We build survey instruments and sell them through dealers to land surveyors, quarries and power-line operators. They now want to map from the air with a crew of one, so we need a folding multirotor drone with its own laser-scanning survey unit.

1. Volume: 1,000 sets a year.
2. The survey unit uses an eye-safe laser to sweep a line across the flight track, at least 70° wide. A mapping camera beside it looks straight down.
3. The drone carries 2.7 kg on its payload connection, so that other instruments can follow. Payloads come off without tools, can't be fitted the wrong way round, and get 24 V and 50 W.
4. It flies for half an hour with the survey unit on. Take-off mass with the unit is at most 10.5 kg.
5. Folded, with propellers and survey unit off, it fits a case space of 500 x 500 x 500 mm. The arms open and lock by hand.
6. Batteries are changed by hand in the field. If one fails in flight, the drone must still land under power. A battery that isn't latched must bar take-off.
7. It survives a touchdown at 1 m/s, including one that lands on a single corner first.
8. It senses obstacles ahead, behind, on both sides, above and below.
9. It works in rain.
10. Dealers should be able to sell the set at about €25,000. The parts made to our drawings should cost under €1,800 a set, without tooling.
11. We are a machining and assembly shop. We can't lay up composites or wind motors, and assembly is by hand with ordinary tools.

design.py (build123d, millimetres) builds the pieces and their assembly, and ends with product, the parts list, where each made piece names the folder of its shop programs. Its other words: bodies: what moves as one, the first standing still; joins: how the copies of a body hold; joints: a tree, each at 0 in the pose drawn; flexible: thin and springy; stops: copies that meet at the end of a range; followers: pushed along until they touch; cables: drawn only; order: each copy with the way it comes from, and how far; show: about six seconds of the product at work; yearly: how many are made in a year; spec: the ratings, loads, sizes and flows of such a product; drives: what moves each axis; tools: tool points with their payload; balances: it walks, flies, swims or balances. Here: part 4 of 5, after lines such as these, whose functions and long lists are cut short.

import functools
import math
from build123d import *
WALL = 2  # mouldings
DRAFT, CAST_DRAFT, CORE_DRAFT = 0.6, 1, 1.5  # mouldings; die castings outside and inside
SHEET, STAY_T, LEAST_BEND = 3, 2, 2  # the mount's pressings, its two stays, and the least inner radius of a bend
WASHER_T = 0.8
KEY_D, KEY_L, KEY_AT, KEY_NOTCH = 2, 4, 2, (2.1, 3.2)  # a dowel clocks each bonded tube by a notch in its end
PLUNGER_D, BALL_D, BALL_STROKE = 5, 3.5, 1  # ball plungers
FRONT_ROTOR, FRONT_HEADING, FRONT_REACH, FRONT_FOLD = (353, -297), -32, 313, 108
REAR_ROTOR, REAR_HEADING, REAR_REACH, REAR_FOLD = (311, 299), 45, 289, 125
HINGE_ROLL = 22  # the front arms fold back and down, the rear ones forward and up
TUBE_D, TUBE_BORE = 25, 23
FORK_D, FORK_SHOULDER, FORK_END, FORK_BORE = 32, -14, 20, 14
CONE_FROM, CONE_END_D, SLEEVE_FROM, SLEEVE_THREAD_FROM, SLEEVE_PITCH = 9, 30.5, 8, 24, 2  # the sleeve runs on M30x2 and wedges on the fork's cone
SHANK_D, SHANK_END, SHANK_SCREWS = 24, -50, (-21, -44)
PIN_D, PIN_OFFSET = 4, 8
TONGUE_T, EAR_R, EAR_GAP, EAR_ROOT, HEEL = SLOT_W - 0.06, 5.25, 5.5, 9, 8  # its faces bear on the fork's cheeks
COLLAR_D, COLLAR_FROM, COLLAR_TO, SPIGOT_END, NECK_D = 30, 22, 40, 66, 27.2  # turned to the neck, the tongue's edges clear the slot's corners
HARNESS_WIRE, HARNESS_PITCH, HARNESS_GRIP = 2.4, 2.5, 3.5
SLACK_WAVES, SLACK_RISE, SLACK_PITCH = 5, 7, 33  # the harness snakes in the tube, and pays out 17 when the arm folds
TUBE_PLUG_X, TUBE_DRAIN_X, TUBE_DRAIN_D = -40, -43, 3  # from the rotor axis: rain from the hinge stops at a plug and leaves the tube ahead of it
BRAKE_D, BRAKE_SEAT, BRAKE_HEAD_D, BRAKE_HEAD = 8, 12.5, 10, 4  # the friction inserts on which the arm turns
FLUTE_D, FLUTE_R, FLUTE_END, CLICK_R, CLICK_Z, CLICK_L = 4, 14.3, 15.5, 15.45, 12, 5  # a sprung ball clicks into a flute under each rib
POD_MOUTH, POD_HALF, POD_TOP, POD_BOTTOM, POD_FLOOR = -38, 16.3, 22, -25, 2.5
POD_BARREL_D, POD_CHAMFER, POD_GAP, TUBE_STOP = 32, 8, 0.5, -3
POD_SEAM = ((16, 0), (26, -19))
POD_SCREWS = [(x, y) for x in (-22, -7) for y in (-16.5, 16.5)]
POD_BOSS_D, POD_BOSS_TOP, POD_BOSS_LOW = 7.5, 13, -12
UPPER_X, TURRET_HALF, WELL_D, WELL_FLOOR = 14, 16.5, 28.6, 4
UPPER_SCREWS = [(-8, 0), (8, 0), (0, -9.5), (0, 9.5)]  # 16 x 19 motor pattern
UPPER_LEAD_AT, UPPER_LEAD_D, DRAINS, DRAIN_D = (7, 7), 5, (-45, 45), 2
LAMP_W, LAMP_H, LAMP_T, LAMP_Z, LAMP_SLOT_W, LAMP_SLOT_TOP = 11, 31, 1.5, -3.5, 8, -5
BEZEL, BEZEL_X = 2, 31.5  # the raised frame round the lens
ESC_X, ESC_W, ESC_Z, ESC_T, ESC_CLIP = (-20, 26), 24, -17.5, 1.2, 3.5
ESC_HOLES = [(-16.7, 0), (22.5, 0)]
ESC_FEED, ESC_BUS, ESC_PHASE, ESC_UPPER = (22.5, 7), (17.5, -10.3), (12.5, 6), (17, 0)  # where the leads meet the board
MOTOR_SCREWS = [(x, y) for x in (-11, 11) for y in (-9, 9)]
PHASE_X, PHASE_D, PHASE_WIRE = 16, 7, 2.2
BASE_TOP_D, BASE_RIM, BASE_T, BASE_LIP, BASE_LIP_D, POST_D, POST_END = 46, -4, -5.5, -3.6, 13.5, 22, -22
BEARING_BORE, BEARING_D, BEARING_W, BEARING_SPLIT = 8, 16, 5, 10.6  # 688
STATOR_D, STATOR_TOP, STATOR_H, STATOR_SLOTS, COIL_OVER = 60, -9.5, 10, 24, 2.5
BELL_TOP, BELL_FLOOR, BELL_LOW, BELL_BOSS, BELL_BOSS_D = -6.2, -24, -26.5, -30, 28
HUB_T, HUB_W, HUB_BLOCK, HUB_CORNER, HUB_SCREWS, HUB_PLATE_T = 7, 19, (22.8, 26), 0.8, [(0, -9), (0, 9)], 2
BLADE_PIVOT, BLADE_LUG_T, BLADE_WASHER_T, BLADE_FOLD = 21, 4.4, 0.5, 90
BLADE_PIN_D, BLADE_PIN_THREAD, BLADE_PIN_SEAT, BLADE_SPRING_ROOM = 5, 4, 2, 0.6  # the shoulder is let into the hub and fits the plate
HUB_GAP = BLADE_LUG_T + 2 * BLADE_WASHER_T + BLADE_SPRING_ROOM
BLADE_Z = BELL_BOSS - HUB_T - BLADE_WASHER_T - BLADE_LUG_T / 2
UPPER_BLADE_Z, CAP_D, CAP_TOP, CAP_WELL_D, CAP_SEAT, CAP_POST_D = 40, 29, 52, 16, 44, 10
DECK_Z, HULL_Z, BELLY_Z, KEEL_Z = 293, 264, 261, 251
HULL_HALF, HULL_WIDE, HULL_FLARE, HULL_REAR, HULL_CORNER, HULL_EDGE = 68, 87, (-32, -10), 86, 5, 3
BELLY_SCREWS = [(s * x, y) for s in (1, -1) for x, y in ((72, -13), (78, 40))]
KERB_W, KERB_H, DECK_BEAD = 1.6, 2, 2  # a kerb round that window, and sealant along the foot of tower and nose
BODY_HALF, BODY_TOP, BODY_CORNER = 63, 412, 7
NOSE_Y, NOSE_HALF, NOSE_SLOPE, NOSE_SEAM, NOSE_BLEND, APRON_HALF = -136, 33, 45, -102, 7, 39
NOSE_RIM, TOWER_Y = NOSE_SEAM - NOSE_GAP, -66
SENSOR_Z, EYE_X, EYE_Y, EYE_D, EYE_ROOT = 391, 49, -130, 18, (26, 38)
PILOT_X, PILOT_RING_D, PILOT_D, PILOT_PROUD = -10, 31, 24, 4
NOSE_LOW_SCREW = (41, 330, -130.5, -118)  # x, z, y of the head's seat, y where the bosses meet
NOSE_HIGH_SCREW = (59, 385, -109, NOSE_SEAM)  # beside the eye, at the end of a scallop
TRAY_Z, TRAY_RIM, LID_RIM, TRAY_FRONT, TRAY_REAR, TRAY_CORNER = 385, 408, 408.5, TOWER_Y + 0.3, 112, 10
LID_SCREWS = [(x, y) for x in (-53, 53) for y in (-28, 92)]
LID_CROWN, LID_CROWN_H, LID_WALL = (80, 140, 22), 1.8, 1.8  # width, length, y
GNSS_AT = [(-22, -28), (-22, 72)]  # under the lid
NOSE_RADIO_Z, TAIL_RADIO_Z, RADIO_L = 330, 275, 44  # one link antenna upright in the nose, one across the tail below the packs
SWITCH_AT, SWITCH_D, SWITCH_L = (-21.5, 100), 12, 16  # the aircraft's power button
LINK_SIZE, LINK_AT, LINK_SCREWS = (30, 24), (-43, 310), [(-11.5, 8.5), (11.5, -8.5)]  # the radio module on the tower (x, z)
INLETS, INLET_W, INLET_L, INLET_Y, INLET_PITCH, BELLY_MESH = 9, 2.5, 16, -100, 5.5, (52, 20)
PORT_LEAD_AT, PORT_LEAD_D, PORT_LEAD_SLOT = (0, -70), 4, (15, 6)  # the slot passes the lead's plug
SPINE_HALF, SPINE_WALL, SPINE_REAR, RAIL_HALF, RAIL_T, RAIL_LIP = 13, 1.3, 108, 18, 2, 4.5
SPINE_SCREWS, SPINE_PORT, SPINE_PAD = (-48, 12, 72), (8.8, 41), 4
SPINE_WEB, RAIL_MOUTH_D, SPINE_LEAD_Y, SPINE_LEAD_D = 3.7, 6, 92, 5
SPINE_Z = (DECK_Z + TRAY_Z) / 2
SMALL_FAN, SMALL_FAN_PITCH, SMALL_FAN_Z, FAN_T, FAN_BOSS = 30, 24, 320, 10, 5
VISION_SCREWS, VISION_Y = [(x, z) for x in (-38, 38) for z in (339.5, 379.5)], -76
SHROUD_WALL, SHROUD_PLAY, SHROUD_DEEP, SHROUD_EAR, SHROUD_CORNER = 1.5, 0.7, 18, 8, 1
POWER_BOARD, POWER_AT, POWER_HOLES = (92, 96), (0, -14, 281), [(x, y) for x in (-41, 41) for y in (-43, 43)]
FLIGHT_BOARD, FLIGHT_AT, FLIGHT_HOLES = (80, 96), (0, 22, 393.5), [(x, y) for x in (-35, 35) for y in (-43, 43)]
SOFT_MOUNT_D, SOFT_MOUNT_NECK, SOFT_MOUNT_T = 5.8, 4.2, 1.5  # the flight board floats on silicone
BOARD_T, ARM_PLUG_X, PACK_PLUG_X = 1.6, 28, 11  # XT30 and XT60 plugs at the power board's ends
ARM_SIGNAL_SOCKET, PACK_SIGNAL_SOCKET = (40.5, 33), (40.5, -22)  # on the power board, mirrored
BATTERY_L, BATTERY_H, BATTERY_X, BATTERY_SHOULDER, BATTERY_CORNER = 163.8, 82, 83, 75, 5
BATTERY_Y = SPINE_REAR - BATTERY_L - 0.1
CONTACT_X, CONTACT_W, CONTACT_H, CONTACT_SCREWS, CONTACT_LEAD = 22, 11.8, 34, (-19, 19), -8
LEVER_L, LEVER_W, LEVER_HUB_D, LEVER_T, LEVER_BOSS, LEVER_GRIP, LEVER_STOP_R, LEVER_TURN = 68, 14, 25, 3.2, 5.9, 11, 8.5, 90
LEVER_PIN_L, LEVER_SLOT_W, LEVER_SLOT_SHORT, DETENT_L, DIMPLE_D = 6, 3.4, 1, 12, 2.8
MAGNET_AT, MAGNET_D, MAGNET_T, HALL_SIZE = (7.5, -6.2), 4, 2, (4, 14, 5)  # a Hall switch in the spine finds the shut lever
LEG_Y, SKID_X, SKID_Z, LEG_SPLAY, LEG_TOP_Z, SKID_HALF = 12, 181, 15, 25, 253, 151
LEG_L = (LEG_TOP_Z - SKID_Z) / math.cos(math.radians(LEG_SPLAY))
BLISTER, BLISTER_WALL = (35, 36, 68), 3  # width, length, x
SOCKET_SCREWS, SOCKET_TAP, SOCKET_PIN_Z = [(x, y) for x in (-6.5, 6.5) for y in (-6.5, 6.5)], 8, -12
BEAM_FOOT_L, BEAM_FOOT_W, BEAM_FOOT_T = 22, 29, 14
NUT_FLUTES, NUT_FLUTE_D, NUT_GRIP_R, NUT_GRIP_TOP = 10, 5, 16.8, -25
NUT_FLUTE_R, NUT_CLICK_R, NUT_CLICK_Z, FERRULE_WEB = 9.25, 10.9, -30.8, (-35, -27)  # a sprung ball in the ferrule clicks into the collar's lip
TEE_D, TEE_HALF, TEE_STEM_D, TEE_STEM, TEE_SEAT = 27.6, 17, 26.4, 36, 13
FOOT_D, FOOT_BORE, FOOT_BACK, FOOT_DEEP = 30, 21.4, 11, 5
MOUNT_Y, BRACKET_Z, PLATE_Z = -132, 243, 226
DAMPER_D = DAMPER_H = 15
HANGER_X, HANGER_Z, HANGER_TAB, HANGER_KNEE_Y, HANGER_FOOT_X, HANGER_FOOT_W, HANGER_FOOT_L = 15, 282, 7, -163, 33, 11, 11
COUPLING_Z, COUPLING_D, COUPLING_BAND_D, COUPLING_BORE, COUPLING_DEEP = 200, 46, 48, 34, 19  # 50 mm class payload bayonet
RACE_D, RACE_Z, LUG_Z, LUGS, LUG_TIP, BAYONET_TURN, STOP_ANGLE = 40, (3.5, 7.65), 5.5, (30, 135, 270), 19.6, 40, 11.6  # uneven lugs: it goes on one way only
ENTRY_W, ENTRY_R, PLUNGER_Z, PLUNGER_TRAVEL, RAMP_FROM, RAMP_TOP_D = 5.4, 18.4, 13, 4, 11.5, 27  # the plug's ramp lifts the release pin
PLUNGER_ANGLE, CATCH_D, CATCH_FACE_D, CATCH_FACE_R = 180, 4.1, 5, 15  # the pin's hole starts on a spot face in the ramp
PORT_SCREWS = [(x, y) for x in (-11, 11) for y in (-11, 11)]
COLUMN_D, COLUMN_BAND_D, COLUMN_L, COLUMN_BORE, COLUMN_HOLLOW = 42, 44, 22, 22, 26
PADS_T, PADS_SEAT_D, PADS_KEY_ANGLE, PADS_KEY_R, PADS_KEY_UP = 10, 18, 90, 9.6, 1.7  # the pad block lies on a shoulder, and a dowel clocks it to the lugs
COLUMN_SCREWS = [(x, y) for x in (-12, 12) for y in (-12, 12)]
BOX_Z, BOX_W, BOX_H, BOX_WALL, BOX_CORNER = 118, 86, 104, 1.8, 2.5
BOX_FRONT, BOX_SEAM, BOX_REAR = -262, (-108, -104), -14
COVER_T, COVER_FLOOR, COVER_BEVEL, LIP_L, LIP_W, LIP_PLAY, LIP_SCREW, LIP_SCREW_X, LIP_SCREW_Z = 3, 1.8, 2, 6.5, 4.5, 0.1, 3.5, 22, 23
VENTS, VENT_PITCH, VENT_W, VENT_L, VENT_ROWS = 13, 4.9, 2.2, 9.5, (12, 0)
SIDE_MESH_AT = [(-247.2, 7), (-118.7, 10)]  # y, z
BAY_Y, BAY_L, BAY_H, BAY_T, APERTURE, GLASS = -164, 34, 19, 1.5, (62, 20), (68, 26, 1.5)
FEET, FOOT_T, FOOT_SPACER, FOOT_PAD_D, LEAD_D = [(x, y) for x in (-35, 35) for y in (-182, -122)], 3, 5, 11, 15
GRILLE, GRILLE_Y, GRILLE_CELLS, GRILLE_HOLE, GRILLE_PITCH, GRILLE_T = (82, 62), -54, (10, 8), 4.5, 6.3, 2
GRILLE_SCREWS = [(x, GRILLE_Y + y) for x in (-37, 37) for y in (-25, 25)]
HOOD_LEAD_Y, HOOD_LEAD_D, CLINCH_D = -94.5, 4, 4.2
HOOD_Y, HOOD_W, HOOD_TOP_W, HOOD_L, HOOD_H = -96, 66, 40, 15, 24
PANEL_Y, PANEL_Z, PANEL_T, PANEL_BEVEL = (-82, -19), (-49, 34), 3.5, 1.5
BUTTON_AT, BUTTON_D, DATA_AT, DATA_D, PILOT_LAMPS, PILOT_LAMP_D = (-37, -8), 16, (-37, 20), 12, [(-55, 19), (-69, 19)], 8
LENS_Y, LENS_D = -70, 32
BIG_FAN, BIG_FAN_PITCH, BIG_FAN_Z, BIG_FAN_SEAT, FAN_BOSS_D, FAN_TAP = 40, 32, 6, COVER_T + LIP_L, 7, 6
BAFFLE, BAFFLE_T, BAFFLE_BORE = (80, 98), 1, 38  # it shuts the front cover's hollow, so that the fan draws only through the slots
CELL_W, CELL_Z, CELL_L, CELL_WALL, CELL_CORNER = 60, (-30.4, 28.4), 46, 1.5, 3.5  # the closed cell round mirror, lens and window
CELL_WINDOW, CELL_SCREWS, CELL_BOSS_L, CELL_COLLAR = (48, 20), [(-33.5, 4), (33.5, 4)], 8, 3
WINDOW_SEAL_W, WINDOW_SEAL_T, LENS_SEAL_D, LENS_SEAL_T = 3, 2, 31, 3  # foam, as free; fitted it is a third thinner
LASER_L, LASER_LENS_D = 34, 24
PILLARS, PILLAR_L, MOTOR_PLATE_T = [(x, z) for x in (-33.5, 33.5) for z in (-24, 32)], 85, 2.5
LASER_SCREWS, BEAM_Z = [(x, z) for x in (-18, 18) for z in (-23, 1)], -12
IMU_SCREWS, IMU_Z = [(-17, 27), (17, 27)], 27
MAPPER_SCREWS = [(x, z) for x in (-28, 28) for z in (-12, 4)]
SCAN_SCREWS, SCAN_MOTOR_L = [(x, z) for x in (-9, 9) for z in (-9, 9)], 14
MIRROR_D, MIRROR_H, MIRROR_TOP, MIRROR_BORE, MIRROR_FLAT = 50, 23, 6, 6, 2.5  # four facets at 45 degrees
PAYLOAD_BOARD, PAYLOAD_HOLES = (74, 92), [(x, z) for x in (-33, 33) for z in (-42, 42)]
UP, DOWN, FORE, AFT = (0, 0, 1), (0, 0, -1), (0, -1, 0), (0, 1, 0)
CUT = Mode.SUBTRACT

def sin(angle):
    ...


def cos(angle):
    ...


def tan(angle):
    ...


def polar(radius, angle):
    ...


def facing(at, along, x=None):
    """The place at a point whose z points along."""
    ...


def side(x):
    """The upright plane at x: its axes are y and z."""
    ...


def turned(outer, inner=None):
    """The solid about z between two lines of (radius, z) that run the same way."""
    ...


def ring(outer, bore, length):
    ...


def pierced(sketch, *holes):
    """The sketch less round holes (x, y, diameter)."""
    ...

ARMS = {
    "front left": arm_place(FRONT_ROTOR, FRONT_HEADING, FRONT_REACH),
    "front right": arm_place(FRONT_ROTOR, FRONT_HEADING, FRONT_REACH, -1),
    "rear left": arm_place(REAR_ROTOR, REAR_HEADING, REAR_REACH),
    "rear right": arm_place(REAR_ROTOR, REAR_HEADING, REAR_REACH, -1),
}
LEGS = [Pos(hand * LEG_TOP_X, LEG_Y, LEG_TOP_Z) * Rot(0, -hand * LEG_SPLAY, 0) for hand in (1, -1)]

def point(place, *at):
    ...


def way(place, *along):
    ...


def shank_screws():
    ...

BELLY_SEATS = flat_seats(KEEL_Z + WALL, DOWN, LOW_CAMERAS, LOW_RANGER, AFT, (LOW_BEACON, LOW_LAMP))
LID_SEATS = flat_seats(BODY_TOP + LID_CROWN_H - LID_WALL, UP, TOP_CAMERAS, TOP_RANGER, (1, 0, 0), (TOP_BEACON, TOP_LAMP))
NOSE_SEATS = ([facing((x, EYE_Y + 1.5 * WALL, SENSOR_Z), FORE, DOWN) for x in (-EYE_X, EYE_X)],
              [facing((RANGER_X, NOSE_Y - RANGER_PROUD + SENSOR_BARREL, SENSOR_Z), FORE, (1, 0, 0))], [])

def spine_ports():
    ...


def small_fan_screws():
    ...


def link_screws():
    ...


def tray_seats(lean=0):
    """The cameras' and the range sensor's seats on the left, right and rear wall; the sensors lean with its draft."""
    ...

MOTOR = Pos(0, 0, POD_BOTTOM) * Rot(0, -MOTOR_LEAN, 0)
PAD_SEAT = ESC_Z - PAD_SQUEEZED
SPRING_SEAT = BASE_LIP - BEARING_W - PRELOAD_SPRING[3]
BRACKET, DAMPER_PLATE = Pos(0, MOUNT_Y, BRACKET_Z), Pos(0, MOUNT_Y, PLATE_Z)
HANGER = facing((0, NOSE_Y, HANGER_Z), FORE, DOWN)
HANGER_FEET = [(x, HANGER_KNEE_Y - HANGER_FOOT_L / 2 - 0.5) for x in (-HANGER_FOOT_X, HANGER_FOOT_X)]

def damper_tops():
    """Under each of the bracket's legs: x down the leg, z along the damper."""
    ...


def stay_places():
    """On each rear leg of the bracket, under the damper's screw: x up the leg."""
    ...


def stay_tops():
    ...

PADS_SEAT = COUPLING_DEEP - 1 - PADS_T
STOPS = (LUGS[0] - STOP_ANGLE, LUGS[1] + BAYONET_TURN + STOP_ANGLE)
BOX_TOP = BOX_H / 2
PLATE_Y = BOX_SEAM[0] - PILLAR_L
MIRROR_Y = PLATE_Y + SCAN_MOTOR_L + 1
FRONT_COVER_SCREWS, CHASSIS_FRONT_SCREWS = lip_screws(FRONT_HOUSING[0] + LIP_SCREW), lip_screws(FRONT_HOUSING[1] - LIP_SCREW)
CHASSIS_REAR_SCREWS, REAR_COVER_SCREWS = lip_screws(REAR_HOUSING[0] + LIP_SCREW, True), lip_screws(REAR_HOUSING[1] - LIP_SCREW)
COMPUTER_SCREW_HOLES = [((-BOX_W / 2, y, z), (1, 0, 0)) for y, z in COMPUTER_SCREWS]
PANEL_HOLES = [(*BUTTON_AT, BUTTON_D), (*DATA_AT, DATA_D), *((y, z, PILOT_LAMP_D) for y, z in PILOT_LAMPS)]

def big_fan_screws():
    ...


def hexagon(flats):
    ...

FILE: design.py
def panel_fitting(d, bezel, length, face):
    """A threaded barrel under a bezel; face is the line of its front, from the bezel's inner edge to the axis."""
    return turned([(d / 2, -length), (d / 2, 0), (bezel / 2, 0), (bezel / 2, 0.8), (bezel / 2 - 0.8, 1.6), *face])


def make_button():
    return panel_fitting(BUTTON_D, 18, 18, [(6.5, 1.6), (6.5, 1), (6, 1), (6, 2.2), (4.5, 2.6)])


def make_main_button():
    return panel_fitting(SWITCH_D, 14, SWITCH_L, [(4.8, 1.6), (4.8, 1), (4.4, 1), (4.4, 1.8), (3.4, 2)])


def make_panel_nut():
    with BuildPart() as nut:
        extrude(pierced(hexagon(14), (0, 0, SWITCH_D)), amount=2)
    return nut.part


def make_data_socket():
    with BuildPart() as socket:
        add(panel_fitting(DATA_D, 16.5, 14, [(5, 1.6)]))
        add(ring(9.5, 6, 5).moved(Pos(0, 0, -3)), mode=CUT)
    return socket.part


def make_pilot_lamp():
    return panel_fitting(PILOT_LAMP_D, 10, 12, [(2.8, 1.6), (1.8, 2.4)])


# ================================================================ where each copy goes, what holds it, and in which order
PLACES, BODIES, JOINS, JOINTS, STOPS_AT, FOLLOWERS, DRIVES, CABLES, ORDER = {}, {"frame": []}, [], [], [], [], [], [], []
HERE, FLIP = Location(), Rot(180, 0, 0)
RED, BLACK, GREY = "#b01818 plastic", "black rubber", "grey plastic"


def put(piece, place, body):
    PLACES.setdefault(piece, []).append(place)
    BODIES.setdefault(body, []).append(f"{piece}-{len(PLACES[piece])}")
    return BODIES[body][-1]


def fit(steps, piece, place=HERE, body="frame", come=UP, travel=30, **joins):
    """Puts a copy on; come is the side it comes from, in its own axes. joins: press, glue and so on, each with the copy it holds to."""
    copy = put(piece, place, body)
    steps.append({"put": [copy], "from": way(place, *come), "travel": travel} if steps else {"put": [copy]})
    JOINS.extend([copy, other, how] for how, other in joins.items())
    return copy


def unit(steps, place, come, travel, *parts):
    """Puts on the (piece, body) parts of one bought unit together."""
    copies = [put(piece, place, body) for piece, body in parts]
    steps.append({"put": copies, "from": way(place, *come), "travel": travel})
    return copies


def screws(steps, piece, places, body="frame", travel=25):
    return [fit(steps, piece, place, body, travel=travel) for place in places]


def washered(steps, piece, places, travel, washer="Washer M3 large"):
    """Screws whose heads would sink into nylon or soft sheet without a washer."""
    for place in places:
        fit(steps, washer, place, travel=travel)
        fit(steps, piece, place * Pos(0, 0, WASHER_T), travel=travel)


def poured(steps, piece, place, body, host):
    copy = put(piece, place, body)
    steps.append({"put": [copy], "in_place": "poured"})
    JOINS.append([copy, host, "glue"])


def group(steps, name, inner, along, travel, **more):
    steps += [{"group": name, "steps": inner}, {"put": ["@" + name], "from": along, "travel": travel, **more}]


def joint(name, kind, on, moves, place, axis=UP, **more):
    JOINTS.append({"name": name, "type": kind, "on": on, "moves": moves, "at": point(place, 0, 0, 0), "axis": way(place, *axis), **more})


def detent(steps, piece, place, proud, host, name):
    """Bonds a ball plunger into its host, and returns the ball."""
    body, ball = unit(steps, place, UP, 20, (piece + " body", "frame"), (piece + " ball", name))
    JOINS.append([body, host, "glue"])
    joint(name, "slide", "frame", name, place, range=[-proud, BALL_STROKE - proud])
    return ball


def cable(d, finish, *stations):
    """stations: (body, place, point, direction), the last two in the place's axes."""
    CABLES.append({"d": d, "finish": finish, "through": [[body, point(place, *at), way(place, *Vector(along).normalized())] for body, place, at, along in stations]})


def lead(d, finish, *stations, body="frame", place=HERE):
    cable(d, finish, *((body, place, at, along) for at, along in stations))


# The rotors turn so that diagonal ones match and each upper one runs against the one below it.
#                roll of the hinge, hand, angle of the lower and the upper propeller
ARM_SET = {"front left": (-HINGE_ROLL, 1, -16, 10), "front right": (180 + HINGE_ROLL, -1, -52, 10),
           "rear left": (180 - HINGE_ROLL, -1, -61, 10), "rear right": (HINGE_ROLL, 1, 78, 10)}
HINGES = {name: ARMS[name] * Rot(ARM_SET[name][0], 0, 0) * facing((0, 0, 0), (1, 0, 0), AFT) for name in ARMS}
PODS = {name: ARMS[name] * Pos(FRONT_REACH if "front" in name else REAR_REACH, 0, 0) for name in ARMS}
BOX = Pos(0, 0, BOX_Z)
COUPLING = Pos(0, MOUNT_Y, COUPLING_Z)
PLUGGED = {"power": {}, "flight": {}}
CLICK_PROUD, DETENT_PROUD = FLUTE_R + FLUTE_D / 2 - CLICK_R, round(DIMPLE_D / 2 - BALL_D / 2 * (math.sqrt(2) - 1), 2)  # how far each ball stands out, clicked in
NUT_PROUD = NUT_FLUTE_R + NUT_FLUTE_D / 2 - NUT_CLICK_R


def heading(name):
    return math.degrees(math.atan2(*way(ARMS[name], 1, 0, 0)[1::-1]))


def rotor_places(name):
    """The lower and the upper rotor, as they stand."""
    return (PODS[name] * MOTOR * Rot(0, 0, ARM_SET[name][2] - heading(name)), PODS[name] * Pos(UPPER_X, 0, 0) * Rot(0, 0, ARM_SET[name][3] - heading(name)))


def sensors(steps, host, cameras, rangers, lamps):
    """Each is pushed through its window from inside, up to its shoulder, and bonded all round."""
    for piece, places in (("Vision camera", cameras), ("Range sensor", rangers), ("Beacon", lamps)):
        for place in places:
            fit(steps, piece, place, come=DOWN, travel=12, glue=host)


def build_frame():
    frame = fit(ORDER, "Centre frame")
    for x in (-HANGER_X, HANGER_X):
        fit(ORDER, "Insert M3x4", facing((x, NOSE_Y + WALL + 0.3, HANGER_Z), FORE), travel=8, press=frame)  # knurled, and pushed in hot
    tail = HULL_REAR - WALL - (TAIL_RADIO_Z - HULL_Z) * tan(DRAFT)
    fit(ORDER, "Radio antenna", facing((0, tail, TAIL_RADIO_Z), AFT, UP) * Rot(0, DRAFT, 0), come=DOWN, travel=12, glue=frame)
    spine = fit(ORDER, "Spine", Pos(0, 0, SPINE_Z))
    fit(ORDER, "Lever switch", Pos(LEVER_STOP_R, SPINE_REAR - 0.5 - HALL_SIZE[1] / 2, SPINE_Z + SPINE_WEB), come=AFT, travel=20, glue=spine)
    screws(ORDER, "Screw M3x6", [facing((0, y, DECK_Z - WALL), DOWN) for y in SPINE_SCREWS], travel=40)
    fit(ORDER, "Power board", Pos(POWER_AT) * Rot(0, 180, 0))
    screws(ORDER, "Tapping screw 2.9x9.5", [facing((POWER_AT[0] + x, POWER_AT[1] + y, POWER_AT[2] - BOARD_T), DOWN) for x, y in POWER_HOLES])

    tower, back = [], TOWER_Y - WALL
    fit(tower, "Tower")
    for x in (-CONTACT_X, CONTACT_X):
        plug = fit(tower, "Battery plug", Pos(x, TOWER_Y, SPINE_Z), come=AFT)
        fit(tower, "Plug seal", Pos(x, TOWER_Y, SPINE_Z), come=AFT, glue=plug)
        screws(tower, "Screw M3x8", [facing((x, back, SPINE_Z + z), FORE) for z in CONTACT_SCREWS], travel=60)
    ORDER.extend([{"group": "tower", "steps": tower}, {"put": ["@tower"], "path": [(0, 0, KERB_H + 0.5), (0, -90, 0)]}])
    screws(ORDER, "Screw M3x8", [facing((x, back, z), FORE) for x, z in spine_ports()], travel=65)


def build_fuselage():
    """The tower stays open in front, so that each camera's lead can be plugged into the vision computer as it arrives."""
    back = TOWER_Y - WALL
    washered(ORDER, "Screw M3x10", [Pos(x, y, DECK_Z) for x, y in shank_screws()], 130)
    fit(ORDER, "Radio module", facing((LINK_AT[0], back - FAN_BOSS, LINK_AT[1]), FORE, (1, 0, 0)), travel=40)
    screws(ORDER, "Tapping screw 2.2x6.5", [facing((x, back - FAN_BOSS - BOARD_T, z), FORE) for x, z in link_screws()], travel=60)
    fit(ORDER, "Fan 30", facing((0, back - FAN_BOSS, SMALL_FAN_Z), FORE, (1, 0, 0)), travel=55)
    screws(ORDER, "Tapping screw 2.9x16", [facing((x, back - FAN_BOSS - FAN_T, z), FORE) for x, z in small_fan_screws()], travel=60)
    fit(ORDER, "Vision computer", facing((0, VISION_Y, sum(z for _, z in VISION_SCREWS) / 4), FORE, (1, 0, 0)), travel=50)
    fit(ORDER, "Air shroud", come=FORE, travel=50)
    screws(ORDER, "Tapping screw 2.9x9.5", [facing((x, VISION_Y - BOARD_T - SHROUD_WALL, z), FORE) for x, z in VISION_SCREWS], travel=55)

    steps, board = [], []
    tray = fit(steps, "Top tray")
    for seats in tray_seats(DRAFT):
        sensors(steps, tray, *seats)
    group(ORDER, "tray", steps, UP, 35)
    screws(ORDER, "Screw M3x6", [Pos(0, y, TRAY_Z + WALL) for y in SPINE_SCREWS], travel=35)
    fit(ORDER, "Tray grommet", Pos(0, SPINE_LEAD_Y, TRAY_Z - SPINE_PAD), press=tray)
    host = fit(board, "Flight board", Pos(FLIGHT_AT))
    for x, y in FLIGHT_HOLES:
        fit(board, "Soft mount", Pos(FLIGHT_AT) * Pos(x, y, 0), travel=8, snap=host)
    group(ORDER, "flight board", board, UP, 30)
    screws(ORDER, "Tapping screw 2.2x9.5", [Pos(FLIGHT_AT) * Pos(x, y, BOARD_T + SOFT_MOUNT_T) for x, y in FLIGHT_HOLES])
    fit(ORDER, "Lid seal", travel=15, glue=tray)
    lid = []
    host = fit(lid, "Top cover")
    sensors(lid, host, *LID_SEATS)
    for x, y in GNSS_AT:
        fit(lid, "GNSS antenna", Pos(x, y, BODY_TOP), come=DOWN, glue=host)
    fit(lid, "Main button", Pos(*SWITCH_AT, BODY_TOP))
    fit(lid, "Panel nut", Pos(*SWITCH_AT, BODY_TOP - LID_WALL) * FLIP)
    group(ORDER, "top cover", lid, UP, 25)
    screws(ORDER, "Tapping screw 2.2x9.5", [Pos(x, y, BODY_TOP) for x, y in LID_SCREWS])
    poured(ORDER, "Tower bead", HERE, "frame", tray)


def build_mount(steps):
    """Returns the coupling socket and its two stop pins."""
    mount, port = [], []
    bracket = fit(mount, "Mount bracket", BRACKET)
    for x, y in HANGER_FEET:
        fit(mount, "Clinch nut", facing((x, y, BRACKET_Z), DOWN), travel=8, press=bracket)
    for k, (place, top) in enumerate(zip(stay_places(), stay_tops()), 1):
        inner = []
        stay = fit(inner, "Mount stay", place)
        fit(inner, "Clinch nut", top * Pos(0, 0, STAY_T), travel=3, press=stay)
        group(mount, f"stay {k}", inner, way(place, *UP), 30)
    for k, top in enumerate(damper_tops()):
        stayed = k in (1, 2)
        fit(mount, "Damper", top, come=DOWN)
        washered(mount, "Screw M4x10" if stayed else "Screw M4x8", [top * Pos(0, 0, SHEET + STAY_T * stayed)], 11, "Washer M4")
    fit(port, "Damper plate", DAMPER_PLATE)
    socket = fit(port, "Coupling socket", COUPLING, come=DOWN)
    pins = [fit(port, "Dowel 3x6", COUPLING * Rot(0, 0, a) * facing((COUPLING_BORE / 2 + 0.2, 0, LUG_Z), (1, 0, 0)), travel=10, press=socket) for a in STOPS]
    fit(port, "Port contacts", DAMPER_PLATE * Pos(0, 0, SHEET))
    screws(port, "Screw M3x12", [DAMPER_PLATE * Pos(x, y, SHEET + 4) for x, y in PORT_SCREWS])
    group(mount, "port", port, DOWN, 45)
    washered(mount, "Screw M4x8", [top * Pos(0, 0, -DAMPER_H - SHEET) * FLIP for top in damper_tops()], 11, "Washer M4")
    group(steps, "mount", mount, DOWN, 30)
    screws(steps, "Screw M3x6", [top * Pos(0, 0, -WALL) * FLIP for top in stay_tops()])
    return socket, pins


def build_belly():
    belly = []
    host = fit(belly, "Belly cover")
    sensors(belly, host, *BELLY_SEATS)
    fit(belly, "Belly gauze", Pos(0, INLET_Y, KEEL_Z + WALL), travel=15, glue=host)
    fit(belly, "Belly grommet", Pos(*PORT_LEAD_AT, KEEL_Z), travel=15, press=host)
    fit(belly, "Leg beam")
    for leg in LEGS:
        socket = fit(belly, "Leg socket", leg, come=DOWN)
        fit(belly, "Dowel 3x30", leg * facing((0, -15, SOCKET_PIN_Z), AFT), travel=35, press=socket)
        screws(belly, "Screw M3x20", [leg * Pos(x, y, BLISTER_WALL + BEAM_FOOT_T) for x, y in SOCKET_SCREWS])
    coupling = build_mount(belly)
    group(ORDER, "belly", belly, DOWN, 30)
    washered(ORDER, "Screw M3x10", [facing((x, y, BELLY_Z), DOWN) for x, y in shank_screws()], 70)
    screws(ORDER, "Tapping screw 2.9x16", [facing((x, y, BELLY_Z), DOWN) for x, y in BELLY_SCREWS], travel=45)
    return coupling


def build_nose():
    """It goes on last, over the plugged-up computer."""
    fit(ORDER, "Nose seal", come=FORE, travel=40, glue="Tower-1")
    poured(ORDER, "Deck bead", HERE, "frame", "Centre frame-1")
    nose = []
    cover = fit(nose, "Nose cover")
    sensors(nose, cover, *NOSE_SEATS)
    fit(nose, "Pilot camera", facing((PILOT_X, NOSE_Y + WALL, SENSOR_Z), FORE, (1, 0, 0)), come=DOWN, travel=35, glue=cover)
    fit(nose, "Radio antenna", facing((0, NOSE_Y + WALL, NOSE_RADIO_Z), FORE, (1, 0, 0)), come=DOWN, travel=35, glue=cover)
    group(ORDER, "nose", nose, FORE, 45)
    for screw, (x, z, seat, _) in (("Tapping screw 2.2x19", NOSE_LOW_SCREW), ("Tapping screw 2.2x13", NOSE_HIGH_SCREW)):
        screws(ORDER, screw, [facing((s * x, seat, z), FORE) for s in (1, -1)])
    fit(ORDER, "Mount hanger", HANGER, travel=60)
    screws(ORDER, "Screw M3x10", [facing((x, NOSE_Y - SHEET, HANGER_Z), FORE) for x in (-HANGER_X, HANGER_X)])
    screws(ORDER, "Screw M3x8", [Pos(x, y, BRACKET_Z + 2 * SHEET) for x, y in HANGER_FEET])


def build_legs():
    for k, leg in enumerate(LEGS):
        steps, top, tee = [], [], leg * Pos(0, 0, -LEG_L)
        fitting = fit(steps, "T-joint", tee)
        skid = fit(steps, "Skid tube", tee * facing((0, -SKID_HALF - FOOT_DEEP, 0), AFT), travel=SKID_HALF + 30, glue=fitting)
        for s in (1, -1):
            fit(steps, "Skid cap", tee * facing((0, s * SKID_HALF, 0), (0, s, 0)), press=skid)
        strut = fit(steps, "Strut tube", tee * Pos(0, 0, TEE_SEAT), glue=fitting)
        collar = fit(steps, "Leg collar", leg)
        ferrule = fit(top, "Leg ferrule", leg, glue=strut)
        ball = detent(top, "Collar detent", leg * facing((NUT_CLICK_R, 0, NUT_CLICK_Z), (1, 0, 0)), NUT_PROUD, ferrule, f"leg click {k + 1}")
        FOLLOWERS.append({"joint": f"leg click {k + 1}", "between": [ball, collar], "toward": 1})
        group(steps, f"ferrule {k + 1}", top, way(leg, *UP), 40)
        group(ORDER, f"leg {k + 1}", steps, way(leg, *DOWN), 30)

def build_motor(steps, name):
    arm, rotor = name + " arm", name + " rotor"
    fixed, turning = PODS[name] * MOTOR, rotor_places(name)[0]
    base = fit(steps, "Motor base", fixed, arm)
    fit(steps, "Phase grommet", fixed * Pos(PHASE_X, 0, BASE_T), arm, travel=10, press=base)
    stator = fit(steps, "Stator", fixed, arm, DOWN, glue=base)
    bell_steps, bearing = [], (("Bearing outer ring", arm), ("Bearing inner ring", rotor))
    bell = fit(bell_steps, "Motor bell", turning, rotor)
    shaft = fit(bell_steps, "Motor shaft", turning, rotor, DOWN, press=bell)
    fit(bell_steps, "Bearing spacer", turning * Pos(0, 0, BELL_FLOOR), rotor)
    # Each bearing is pressed onto the shaft by its inner ring; the lower one's outer ring is bonded into the base, and the upper one's slides in it.
    outer, lower = unit(bell_steps, fixed * Pos(0, 0, POST_END), UP, 25, *bearing)
    magnets = fit(bell_steps, "Magnet ring", turning, rotor, glue=bell)
    group(steps, name + " bell", bell_steps, way(fixed, *DOWN), 30)
    fit(steps, "Preload washer", fixed * Pos(0, 0, SPRING_SEAT), arm, travel=15)
    _, upper = unit(steps, fixed * Pos(0, 0, BASE_LIP - BEARING_W), UP, 25, *bearing)
    JOINS.extend([[outer, base, "glue"], [lower, shaft, "press"], [upper, shaft, "press"]])
    fit(steps, "Washer M4", turning * Pos(0, 0, BASE_LIP), rotor)
    screws(steps, "Screw M4x6", [turning * Pos(0, 0, BASE_LIP + WASHER_T)], rotor)
    joint(rotor, "hinge", arm, rotor, fixed)
    DRIVES.append({"joint": rotor, "by": [stator, magnets], "rated": 0.89, "peak": 1.5, "speed": 27000})


def build_propellers(name):
    steps, rotor, spinner, hand, (turning, spun) = [], name + " rotor", name + " upper rotor", ARM_SET[name][1], rotor_places(name)
    hub = fit(steps, "Propeller hub", turning * Pos(0, 0, BELL_BOSS), rotor)
    pivots, plate = [turning * Rot(0, 0, a) * Pos(BLADE_PIVOT, 0, 0) for a in (0, 180)], BELL_BOSS - HUB_T - HUB_GAP
    for k, pivot in enumerate(pivot * Pos(0, 0, BLADE_Z) for pivot in pivots):
        body = f"{name} blade {k + 1}"
        fit(steps, "Blade washer", pivot * Pos(0, 0, BLADE_LUG_T / 2), rotor, DOWN)
        blade = fit(steps, "Blade CCW" if hand > 0 else "Blade CW", pivot * Pos(-BLADE_PIVOT, 0, 0), body, DOWN)
        washer = fit(steps, "Blade washer", pivot * Pos(0, 0, -BLADE_LUG_T / 2 - BLADE_WASHER_T), rotor, DOWN)
        fit(steps, "Blade spring", pivot * Pos(0, 0, plate - BLADE_Z), rotor, DOWN)
        # Spinning holds the blade straight; at rest the spring washer's drag holds it against its weight.
        joint(body, "hinge", rotor, body, pivot, range=[-BLADE_FOLD, BLADE_FOLD], holds_by=[washer, blade])
        STOPS_AT.extend({"joint": body, "at": s * BLADE_FOLD, "between": [blade, hub]} for s in (1, -1))
    fit(steps, "Hub plate", turning * Pos(0, 0, plate - HUB_PLATE_T), rotor, DOWN)
    screws(steps, "Blade pin", [pivot * Pos(0, 0, BELL_BOSS - HUB_T + BLADE_PIN_SEAT) * FLIP for pivot in pivots], rotor)
    group(ORDER, name + " propeller", steps, way(turning, *DOWN), 20)
    screws(ORDER, "Screw M3x20", [turning * Pos(x, y, plate - HUB_PLATE_T) * FLIP for x, y in HUB_SCREWS], rotor)
    fit(ORDER, "Upper propeller CW" if hand > 0 else "Upper propeller CCW", spun * Pos(0, 0, UPPER_BLADE_Z), spinner)
    fit(ORDER, "Lock nut M5", spun * Pos(0, 0, CAP_SEAT), spinner)


def build_arm(name):
    """Each arm is built, wired and tried aside, and then pushed into the frame and plugged in."""
    arm, hinge, pod, is_front = name + " arm", HINGES[name], PODS[name], "front" in name
    steps, root, lower, upper = [], [], [], []
    fork = fit(steps, "Front fork" if is_front else "Rear fork", hinge)
    fit(steps, "Harness grommet", hinge * Pos(0, 0, SHANK_END), come=DOWN, travel=10, press=fork)
    ball = detent(steps, "Sleeve detent", hinge * facing((-CLICK_R, 0, CLICK_Z), (-1, 0, 0)), CLICK_PROUD, fork, name + " click")
    tongue = fit(root, "Hinge tongue", hinge, arm)
    fit(root, "Dowel 2x4", ARMS[name] * Pos(COLLAR_TO + KEY_AT, 0, TUBE_D / 2 - 0.1 - KEY_L), arm, travel=8, press=tongue)
    tube = fit(root, "Front arm tube" if is_front else "Rear arm tube", ARMS[name] * facing((COLLAR_TO, 0, 0), (1, 0, 0), UP), arm, glue=tongue)
    fit(root, "Tube plug", pod * facing((TUBE_PLUG_X, 0, 0), (1, 0, 0), AFT), arm, travel=45, press=tube)
    group(steps, name + " tube", root, way(hinge, *UP), 35)
    for s in (1, -1):
        brake = unit(steps, hinge * facing((PIN_OFFSET, s * BRAKE_SEAT, 0), (0, s, 0)), UP, 16, ("Friction insert", "frame"), ("Friction shaft", arm))
        JOINS.extend([part, host, "press"] for part, host in zip(brake, (fork, tongue)))
    sleeve = fit(steps, "Lock sleeve", hinge, name + " sleeve", travel=FRONT_REACH)

    build_motor(lower, name)
    bottom = fit(lower, "Pod bottom", pod, arm)
    screws(lower, "Screw M3x8", [pod * MOTOR * Pos(x, y, POD_FLOOR) for x, y in MOTOR_SCREWS], arm, 40)
    fit(lower, "Gap pad", pod * Pos(0, 0, PAD_SEAT), arm)
    fit(lower, "Speed controller", pod * Pos(0, 0, ESC_Z), arm)
    screws(lower, "Screw M2.5x6", [pod * Pos(x, y, ESC_Z + ESC_T) for x, y in ESC_HOLES], arm)
    group(steps, name + " lower pod", lower, DOWN, 25)
    poured(steps, "Pod seal", pod, arm, bottom)

    top, spinner, axis = fit(upper, "Pod top", pod, arm), name + " upper rotor", pod * Pos(UPPER_X, 0, 0)
    fit(upper, "Upper grommet", axis * Pos(*UPPER_LEAD_AT, WELL_FLOOR - WALL), arm, press=top)
    motor = [put("Upper motor stator", axis, arm), put("Upper motor bell", rotor_places(name)[1], spinner)]
    upper.append({"put": motor, "from": UP, "travel": 25})
    screws(upper, "Screw M3x6", [axis * Pos(x, y, WELL_FLOOR - WALL) * FLIP for x, y in UPPER_SCREWS], arm, 30)
    face = BEZEL_X - (LAMP_Z - POD_SEAM[1][1]) * tan(CAST_DRAFT)
    fit(upper, "Lamp lens", pod * facing((face, 0, LAMP_Z), (cos(CAST_DRAFT), 0, sin(CAST_DRAFT)), AFT), arm, glue=top)
    group(steps, name + " upper pod", upper, UP, 40)
    screws(steps, "Screw M3x20", [pod * Pos(x, y, POD_BOSS_TOP) for x, y in POD_SCREWS], arm, 45)
    JOINS.extend([half, tube, "clamp"] for half in (top, bottom))
    group(ORDER, arm, steps, way(hinge, *UP), 45)
    joint(spinner, "hinge", arm, spinner, axis)
    DRIVES.append({"joint": spinner, "by": motor, "rated": 0.12, "peak": 0.2, "speed": 15000})

    fold = FRONT_FOLD if is_front else REAR_FOLD
    joint(name + " fold", "hinge", "frame", arm, hinge * Pos(PIN_OFFSET, 0, 0), AFT, range=[0, fold], after=before_folding(name), holds_by=brake)
    STOPS_AT.extend({"joint": name + " fold", "at": at, "between": [tongue, fork]} for at in (0, fold))
    joint(name + " sleeve", "screw", arm, name + " sleeve", hinge, pitch=SLEEVE_PITCH, range=[0, UNSCREWED], comes_out=True, holds_by=[ball, sleeve])
    FOLLOWERS.append({"joint": name + " click", "between": [ball, sleeve], "toward": 1})


UNSCREWED = 360 * (COLLAR_TO - SLEEVE_THREAD_FROM) / SLEEVE_PITCH
PARKED = {"front left": 60, "front right": 25, "rear left": 90, "rear right": 70}  # the lower propellers are turned this far, out of the way, for folding


def before_folding(name):
    """The propellers on that side are turned out of the way, and the rear arm folds first."""
    hand = name.split()[1]
    after = {**{f"{end} {hand} rotor": PARKED[f"{end} {hand}"] for end in ("front", "rear")}, name + " sleeve": UNSCREWED}
    return {**after, f"rear {hand} sleeve": UNSCREWED, f"rear {hand} fold": REAR_FOLD} if "front" in name else after


def build_batteries():
    for name, turn in (("left battery", 0), ("right battery", 180)):
        steps, place = [], Pos(0, BATTERY_Y, SPINE_Z) * Rot(0, turn, 0)
        back = fit(steps, "Battery back", place, name)
        fit(steps, "Cell pack", place, name, (1, 0, 0), glue=back)
        fit(steps, "Battery socket", place, name, (1, 0, 0), glue=back)
        fit(steps, "Battery case", place, name, (1, 0, 0), 80, glue=back)
        group(ORDER, name, steps, AFT, BATTERY_L + 10)
        joint(name, "slide", "frame", name, place, AFT, range=[0, BATTERY_L + 5], after={"battery lever": LEVER_TURN}, comes_out=True)
        for z, colour in ((-9, BLACK), (0, RED), (9, BLACK)):  # the same either way up, so that one pack serves both sides
            lead(2.4, colour, ((CONTACT_X, 14, z), AFT), ((CONTACT_X, 16, z), AFT), body=name, place=place)
    place = facing((0, SPINE_REAR, SPINE_Z), AFT, (1, 0, 0))
    pin = fit(ORDER, "Dowel 3x10", place * Pos(LEVER_STOP_R, 0, -7), press="Spine-1")
    ball, steps = detent(ORDER, "Lever detent", place * Pos(-LEVER_STOP_R, 0, 0), DETENT_PROUD, "Spine-1", "lever click"), []
    lever = fit(steps, "Battery lever", place, "battery lever")
    fit(steps, "Lever magnet", place * Pos(*MAGNET_AT, 0), "battery lever", DOWN, 8, glue=lever)
    group(ORDER, "lever", steps, AFT, 30)
    fit(ORDER, "Lever pin", place)
    joint("battery lever", "hinge", "frame", "battery lever", place, DOWN, range=[0, LEVER_TURN], holds_by=[ball, lever])
    FOLLOWERS.append({"joint": "lever click", "between": [ball, lever], "toward": 1})
    STOPS_AT.extend({"joint": "battery lever", "at": at, "between": [lever, pin]} for at in (0, LEVER_TURN))


def build_survey_unit(socket, stop_pins):
    me, steps, fore, aft, end, column, mask = "survey unit", [], [], [], [], [], []

    def ahead(x, y, z):
        return BOX * facing((x, y, z), FORE, (1, 0, 0))

    def behind(x, y, z):
        return BOX * facing((x, y, z), AFT)

    def lips(order, row):
        screws(order, "Countersunk screw M2x5", [BOX * facing(at, -Vector(along)) for at, along in row], me, 12)

    fit(steps, "Scanner chassis", BOX, me)
    laser = fit(steps, "Laser module", ahead(0, BOX_SEAM[0], 0), me)
    fit(steps, "Lens seal", ahead(0, (BOX_SEAM[0] - LASER_L + PLATE_Y + CELL_L + CELL_COLLAR + LENS_SEAL_T) / 2, BEAM_Z), me, travel=12, glue=laser)
    fit(steps, "Inertial unit", ahead(0, BOX_SEAM[0], 0), me)
    screws(steps, "Countersunk screw M3x8", [behind(x, BOX_SEAM[1], z) for x, z in LASER_SCREWS + IMU_SCREWS], me)
    fit(steps, "Mapping camera", BOX, me, AFT)
    screws(steps, "Screw M3x6", [behind(x, BOX_SEAM[1] + 3, z) for x, z in MAPPER_SCREWS], me, 65)
    screws(steps, "Pillar", [ahead(x, BOX_SEAM[0], z) for x, z in PILLARS], me)
    scanner, axis = [], BOX * facing((0, PLATE_Y, 0), AFT, (1, 0, 0))
    fit(scanner, "Motor plate", ahead(0, PLATE_Y, 0), me)
    motor = unit(scanner, axis, UP, 20, ("Scan motor stator", me), ("Scan motor rotor", "scan mirror"))
    screws(scanner, "Screw M3x8", [ahead(x, PLATE_Y - MOTOR_PLATE_T, z) for x, z in SCAN_SCREWS], me)
    seat = axis * Pos(0, 0, MIRROR_Y - PLATE_Y)
    fit(scanner, "Scan mirror", seat, "scan mirror")
    screws(scanner, "Screw M4x8", [seat * Pos(0, 0, MIRROR_H)], "scan mirror")
    fit(scanner, "Optics cell", BOX, me, AFT, 50)
    screws(scanner, "Tapping screw 2.2x9.5", [ahead(x, PLATE_Y - MOTOR_PLATE_T, z) for x, z in CELL_SCREWS], me)
    group(steps, "scanner", scanner, FORE, 50)
    screws(steps, "Screw M3x8", [ahead(x, PLATE_Y - MOTOR_PLATE_T, z) for x, z in PILLARS], me)
    joint("scan mirror", "hinge", me, "scan mirror", axis)
    DRIVES.append({"joint": "scan mirror", "by": motor, "rated": 0.02, "peak": 0.05, "speed": 18000})

    shell = fit(fore, "Front housing", BOX, me)
    for x, y in FEET:
        fit(fore, "Clinch nut", BOX * facing((x, y, BOX_TOP - BOX_WALL), DOWN), me, travel=8, press=shell)
    for s in (1, -1):
        for y, z in SIDE_MESH_AT:
            fit(fore, "Side gauze", BOX * facing((s * (BOX_W / 2 - BOX_WALL), y, z), (-s, 0, 0), AFT), me, travel=10, glue=shell)
    fit(fore, "Port grommet", BOX * Pos(0, MOUNT_Y, BOX_TOP - BOX_WALL), me, travel=10, press=shell)
    for x, y in FEET:
        fit(fore, "Foot spacer", BOX * Pos(x, y, BOX_TOP), me)
    fit(column, "Foot plate", BOX * Pos(0, 0, BOX_TOP + FOOT_SPACER), me)
    plug = fit(column, "Coupling plug", COUPLING, me)
    lugs = [fit(column, "Dowel 4x8", COUPLING * Rot(0, 0, a) * facing((LUG_TIP - 8, 0, LUG_Z), (1, 0, 0)), me, travel=12, press=plug) for a in LUGS]
    fit(column, "Dowel 3x6", COUPLING * Rot(0, 0, PADS_KEY_ANGLE) * facing((PADS_KEY_R, 0, PADS_SEAT + PADS_KEY_UP), (1, 0, 0)), me, travel=12, press=plug)
    fit(column, "Port pads", COUPLING, me, glue=plug)
    screws(column, "Screw M3x8", [COUPLING * Pos(x, y, -COLUMN_L - FOOT_T) * FLIP for x, y in COLUMN_SCREWS], me)
    group(fore, "column", column, UP, 20)
    screws(fore, "Screw M3x12", [BOX * Pos(x, y, BOX_TOP + FOOT_SPACER + FOOT_T) for x, y in FEET], me)
    group(steps, "front housing", fore, FORE, 110)
    lips(steps, CHASSIS_FRONT_SCREWS)
    roof, bay = BAY_H - BOX_TOP, []
    frame = fit(bay, "Window bay", BOX * Pos(0, BAY_Y, roof - BAY_T) * Rot(0, 0, 90), me, glue=shell)
    glass = fit(bay, "Scan window", BOX * Pos(0, BAY_Y, roof), me, glue=frame)
    fit(bay, "Window seal", BOX * Pos(0, BAY_Y, roof + GLASS[2]), me, glue=glass)
    group(steps, "window", bay, DOWN, 25)
    cover = fit(mask, "Front cover", BOX, me)
    fit(mask, "Front gauze", BOX * facing((0, BOX_FRONT + COVER_FLOOR, sum(VENT_ROWS) / 2), AFT, (1, 0, 0)), me, travel=15, glue=cover)
    baffle = BOX_FRONT + BIG_FAN_SEAT + BAFFLE_T
    fit(mask, "Fan baffle", ahead(0, baffle, 0), me, DOWN)
    fit(mask, "Fan 40", ahead(0, baffle + FAN_T, BIG_FAN_Z), me, DOWN)
    screws(mask, "Screw M3x16", [behind(x, baffle + FAN_T, z) for x, z in big_fan_screws()], me)
    group(steps, "front cover", mask, FORE, 30)
    lips(steps, FRONT_COVER_SCREWS)

    shell = fit(aft, "Rear housing", BOX, me)
    for x, y in GRILLE_SCREWS:
        fit(aft, "Clinch nut", BOX * facing((x, y, BOX_TOP - BOX_WALL), DOWN), me, travel=8, press=shell)
    fit(aft, "Top gauze", BOX * Pos(0, GRILLE_Y, BOX_TOP - BOX_WALL) * FLIP, me, travel=10, glue=shell)
    aft.append({"put": [put("Survey computer", BOX, me)], "path": [(0, 0, 4), (0, 80, 0)]})
    lips(aft, COMPUTER_SCREW_HOLES)
    fit(aft, "Card cover", BOX, me, DOWN, 8, snap=shell)
    fit(aft, "Antenna grommet", BOX * Pos(0, HOOD_LEAD_Y, BOX_TOP - BOX_WALL), me, travel=8, press=shell)
    fit(aft, "Camera window", BOX * Pos(0, LENS_Y, -BOX_TOP + 0.2), me, DOWN, glue=shell)
    wall = BOX * Location(side(BOX_W / 2))
    fit(aft, "Button panel", wall, me, glue=shell)
    for piece, (y, z, _) in zip(("Power button", "Data socket", "Pilot lamp", "Pilot lamp"), PANEL_HOLES):
        fit(aft, piece, wall * Pos(y, z, PANEL_T), me)
    fit(aft, "Top grille", BOX * Pos(0, GRILLE_Y, BOX_TOP), me)
    screws(aft, "Screw M3x6", [BOX * Pos(x, y, BOX_TOP + GRILLE_T) for x, y in GRILLE_SCREWS], me)
    fit(aft, "Wi-Fi antenna", BOX * Pos(0, HOOD_Y - 2, BOX_TOP), me, glue=shell)
    fit(aft, "Antenna hood", BOX * Pos(0, HOOD_Y, BOX_TOP), me, glue=shell)
    group(steps, "rear housing", aft, AFT, 90)
    lips(steps, CHASSIS_REAR_SCREWS)
    posts = BOX_REAR - COVER_T - LIP_L
    fit(end, "Rear cover", BOX, me)
    fit(end, "Payload board", ahead(0, posts, 0), me)
    screws(end, "Screw M2.5x6", [ahead(x, posts - BOARD_T, z) for x, z in PAYLOAD_HOLES], me)
    group(steps, "rear cover", end, AFT, 25)
    lips(steps, REAR_COVER_SCREWS)

    group(ORDER, me, steps, DOWN, 25, turn={"at": point(COUPLING, 0, 0, 0), "axis": UP, "angle": BAYONET_TURN})
    catch = COUPLING * Rot(0, 0, PLUNGER_ANGLE) * facing((COUPLING_D / 2, 0, PLUNGER_Z), (1, 0, 0), AFT)
    _, pin = unit(ORDER, catch, UP, 15, ("Release body", "frame"), ("Release pin", "release pin"))
    joint("release pin", "slide", "frame", "release pin", catch, range=[0, PLUNGER_TRAVEL])
    joint("payload lock", "hinge", "frame", me, COUPLING, range=[0, BAYONET_TURN], after={"release pin": PLUNGER_TRAVEL}, holds_by=[pin, plug])
    STOPS_AT.extend({"joint": "payload lock", "at": at, "between": [lug, stop]} for at, lug, stop in zip((0, BAYONET_TURN), lugs, stop_pins))


def power(x, y, off=0):
    """A point of the power board, which hangs face down."""
    return -x, POWER_AT[1] + y, POWER_AT[2] - BOARD_T - off


def flight(x, y):
    return x, FLIGHT_AT[1] + y, FLIGHT_AT[2] + BOARD_T


def wire_arm(name):
    """The harness wears a braided sleeve from the fork's grommet to the pod."""
    arm, hinge, pod, s = name + " arm", HINGES[name], PODS[name], 1 if "left" in name else -1
    ahead = -1 if "front" in name else 1
    for k, (d, colour) in enumerate(((HARNESS_WIRE, RED), (2, GREY), (HARNESS_WIRE, BLACK))):
        o = (k - 1) * HARNESS_PITCH
        if k == 1:
            plug = power(-s * ARM_SIGNAL_SOCKET[0], ahead * ARM_SIGNAL_SOCKET[1]), (0, ahead, -1.5)
        else:
            plug = power(-s * ARM_PLUG_X - ahead * o, ahead * (POWER_BOARD[1] / 2 - 2), 2.6), (0, ahead, 0)
        turn = ahead * -s  # keeps the three wires side by side from the board to the fork
        across_fork = o * turn * math.copysign(1, Vector(way(hinge, 1, 0, 0)).dot(Vector(way(ARMS[name], *AFT))))
        end = (ESC_FEED[0], (k - 1) * ESC_FEED[1]) if k != 1 else ESC_BUS
        waves = [(arm, hinge, (across_fork, (-1) ** n * SLACK_RISE, SPIGOT_END + (n + 0.5) * SLACK_PITCH), UP) for n in range(SLACK_WAVES)]
        cable(d, colour, ("frame", HERE, *plug), ("frame", hinge, (across_fork, 0, SHANK_END - 3), UP), ("frame", hinge, (across_fork, 0, FORK_SHOULDER), UP),
              (arm, hinge, (across_fork, 0, EAR_ROOT + 1), UP), (arm, hinge, (across_fork, 0, COLLAR_TO), UP), *waves,
              *((arm, pod, (x, o * turn, z), (1, 0, 0)) for x, z in ((TUBE_PLUG_X, 0), (TUBE_PLUG_X + HARNESS_GRIP, 0), (TUBE_STOP - 12, -5), (TUBE_STOP + 8, -6))),
              (arm, pod, (*end, ESC_Z + ESC_T), DOWN))
    for k in (-1, 0, 1):
        x, y = polar(0.6 * PHASE_WIRE, 180 - 120 * k)
        cable(PHASE_WIRE, BLACK, (arm, pod, (ESC_PHASE[0], k * ESC_PHASE[1], ESC_Z), (0.5, -k, -1)), *((arm, pod * MOTOR, (PHASE_X + x, y, z), DOWN) for z in (1, STATOR_TOP)))
    x, y = UPPER_X + UPPER_LEAD_AT[0], UPPER_LEAD_AT[1]
    # The upper motor's lead is plugged in with the pod's top held 60 off; its slack is then pushed into the tube.
    lead(3, BLACK, ((*ESC_UPPER, ESC_Z + ESC_T), UP), ((8, -7, -4), (-1, -0.3, 0.2)), ((-12, -9, 0), (-1, 0, 0.1)), ((-21, 0, 2), AFT), ((-12, 9, 0), (1, 0, -0.1)),
         ((x - 9, y + 1, -7), (1, 0, 0)), ((x, y, WELL_FLOOR - WALL), UP), ((x, y, WELL_FLOOR), UP), body=arm, place=pod)
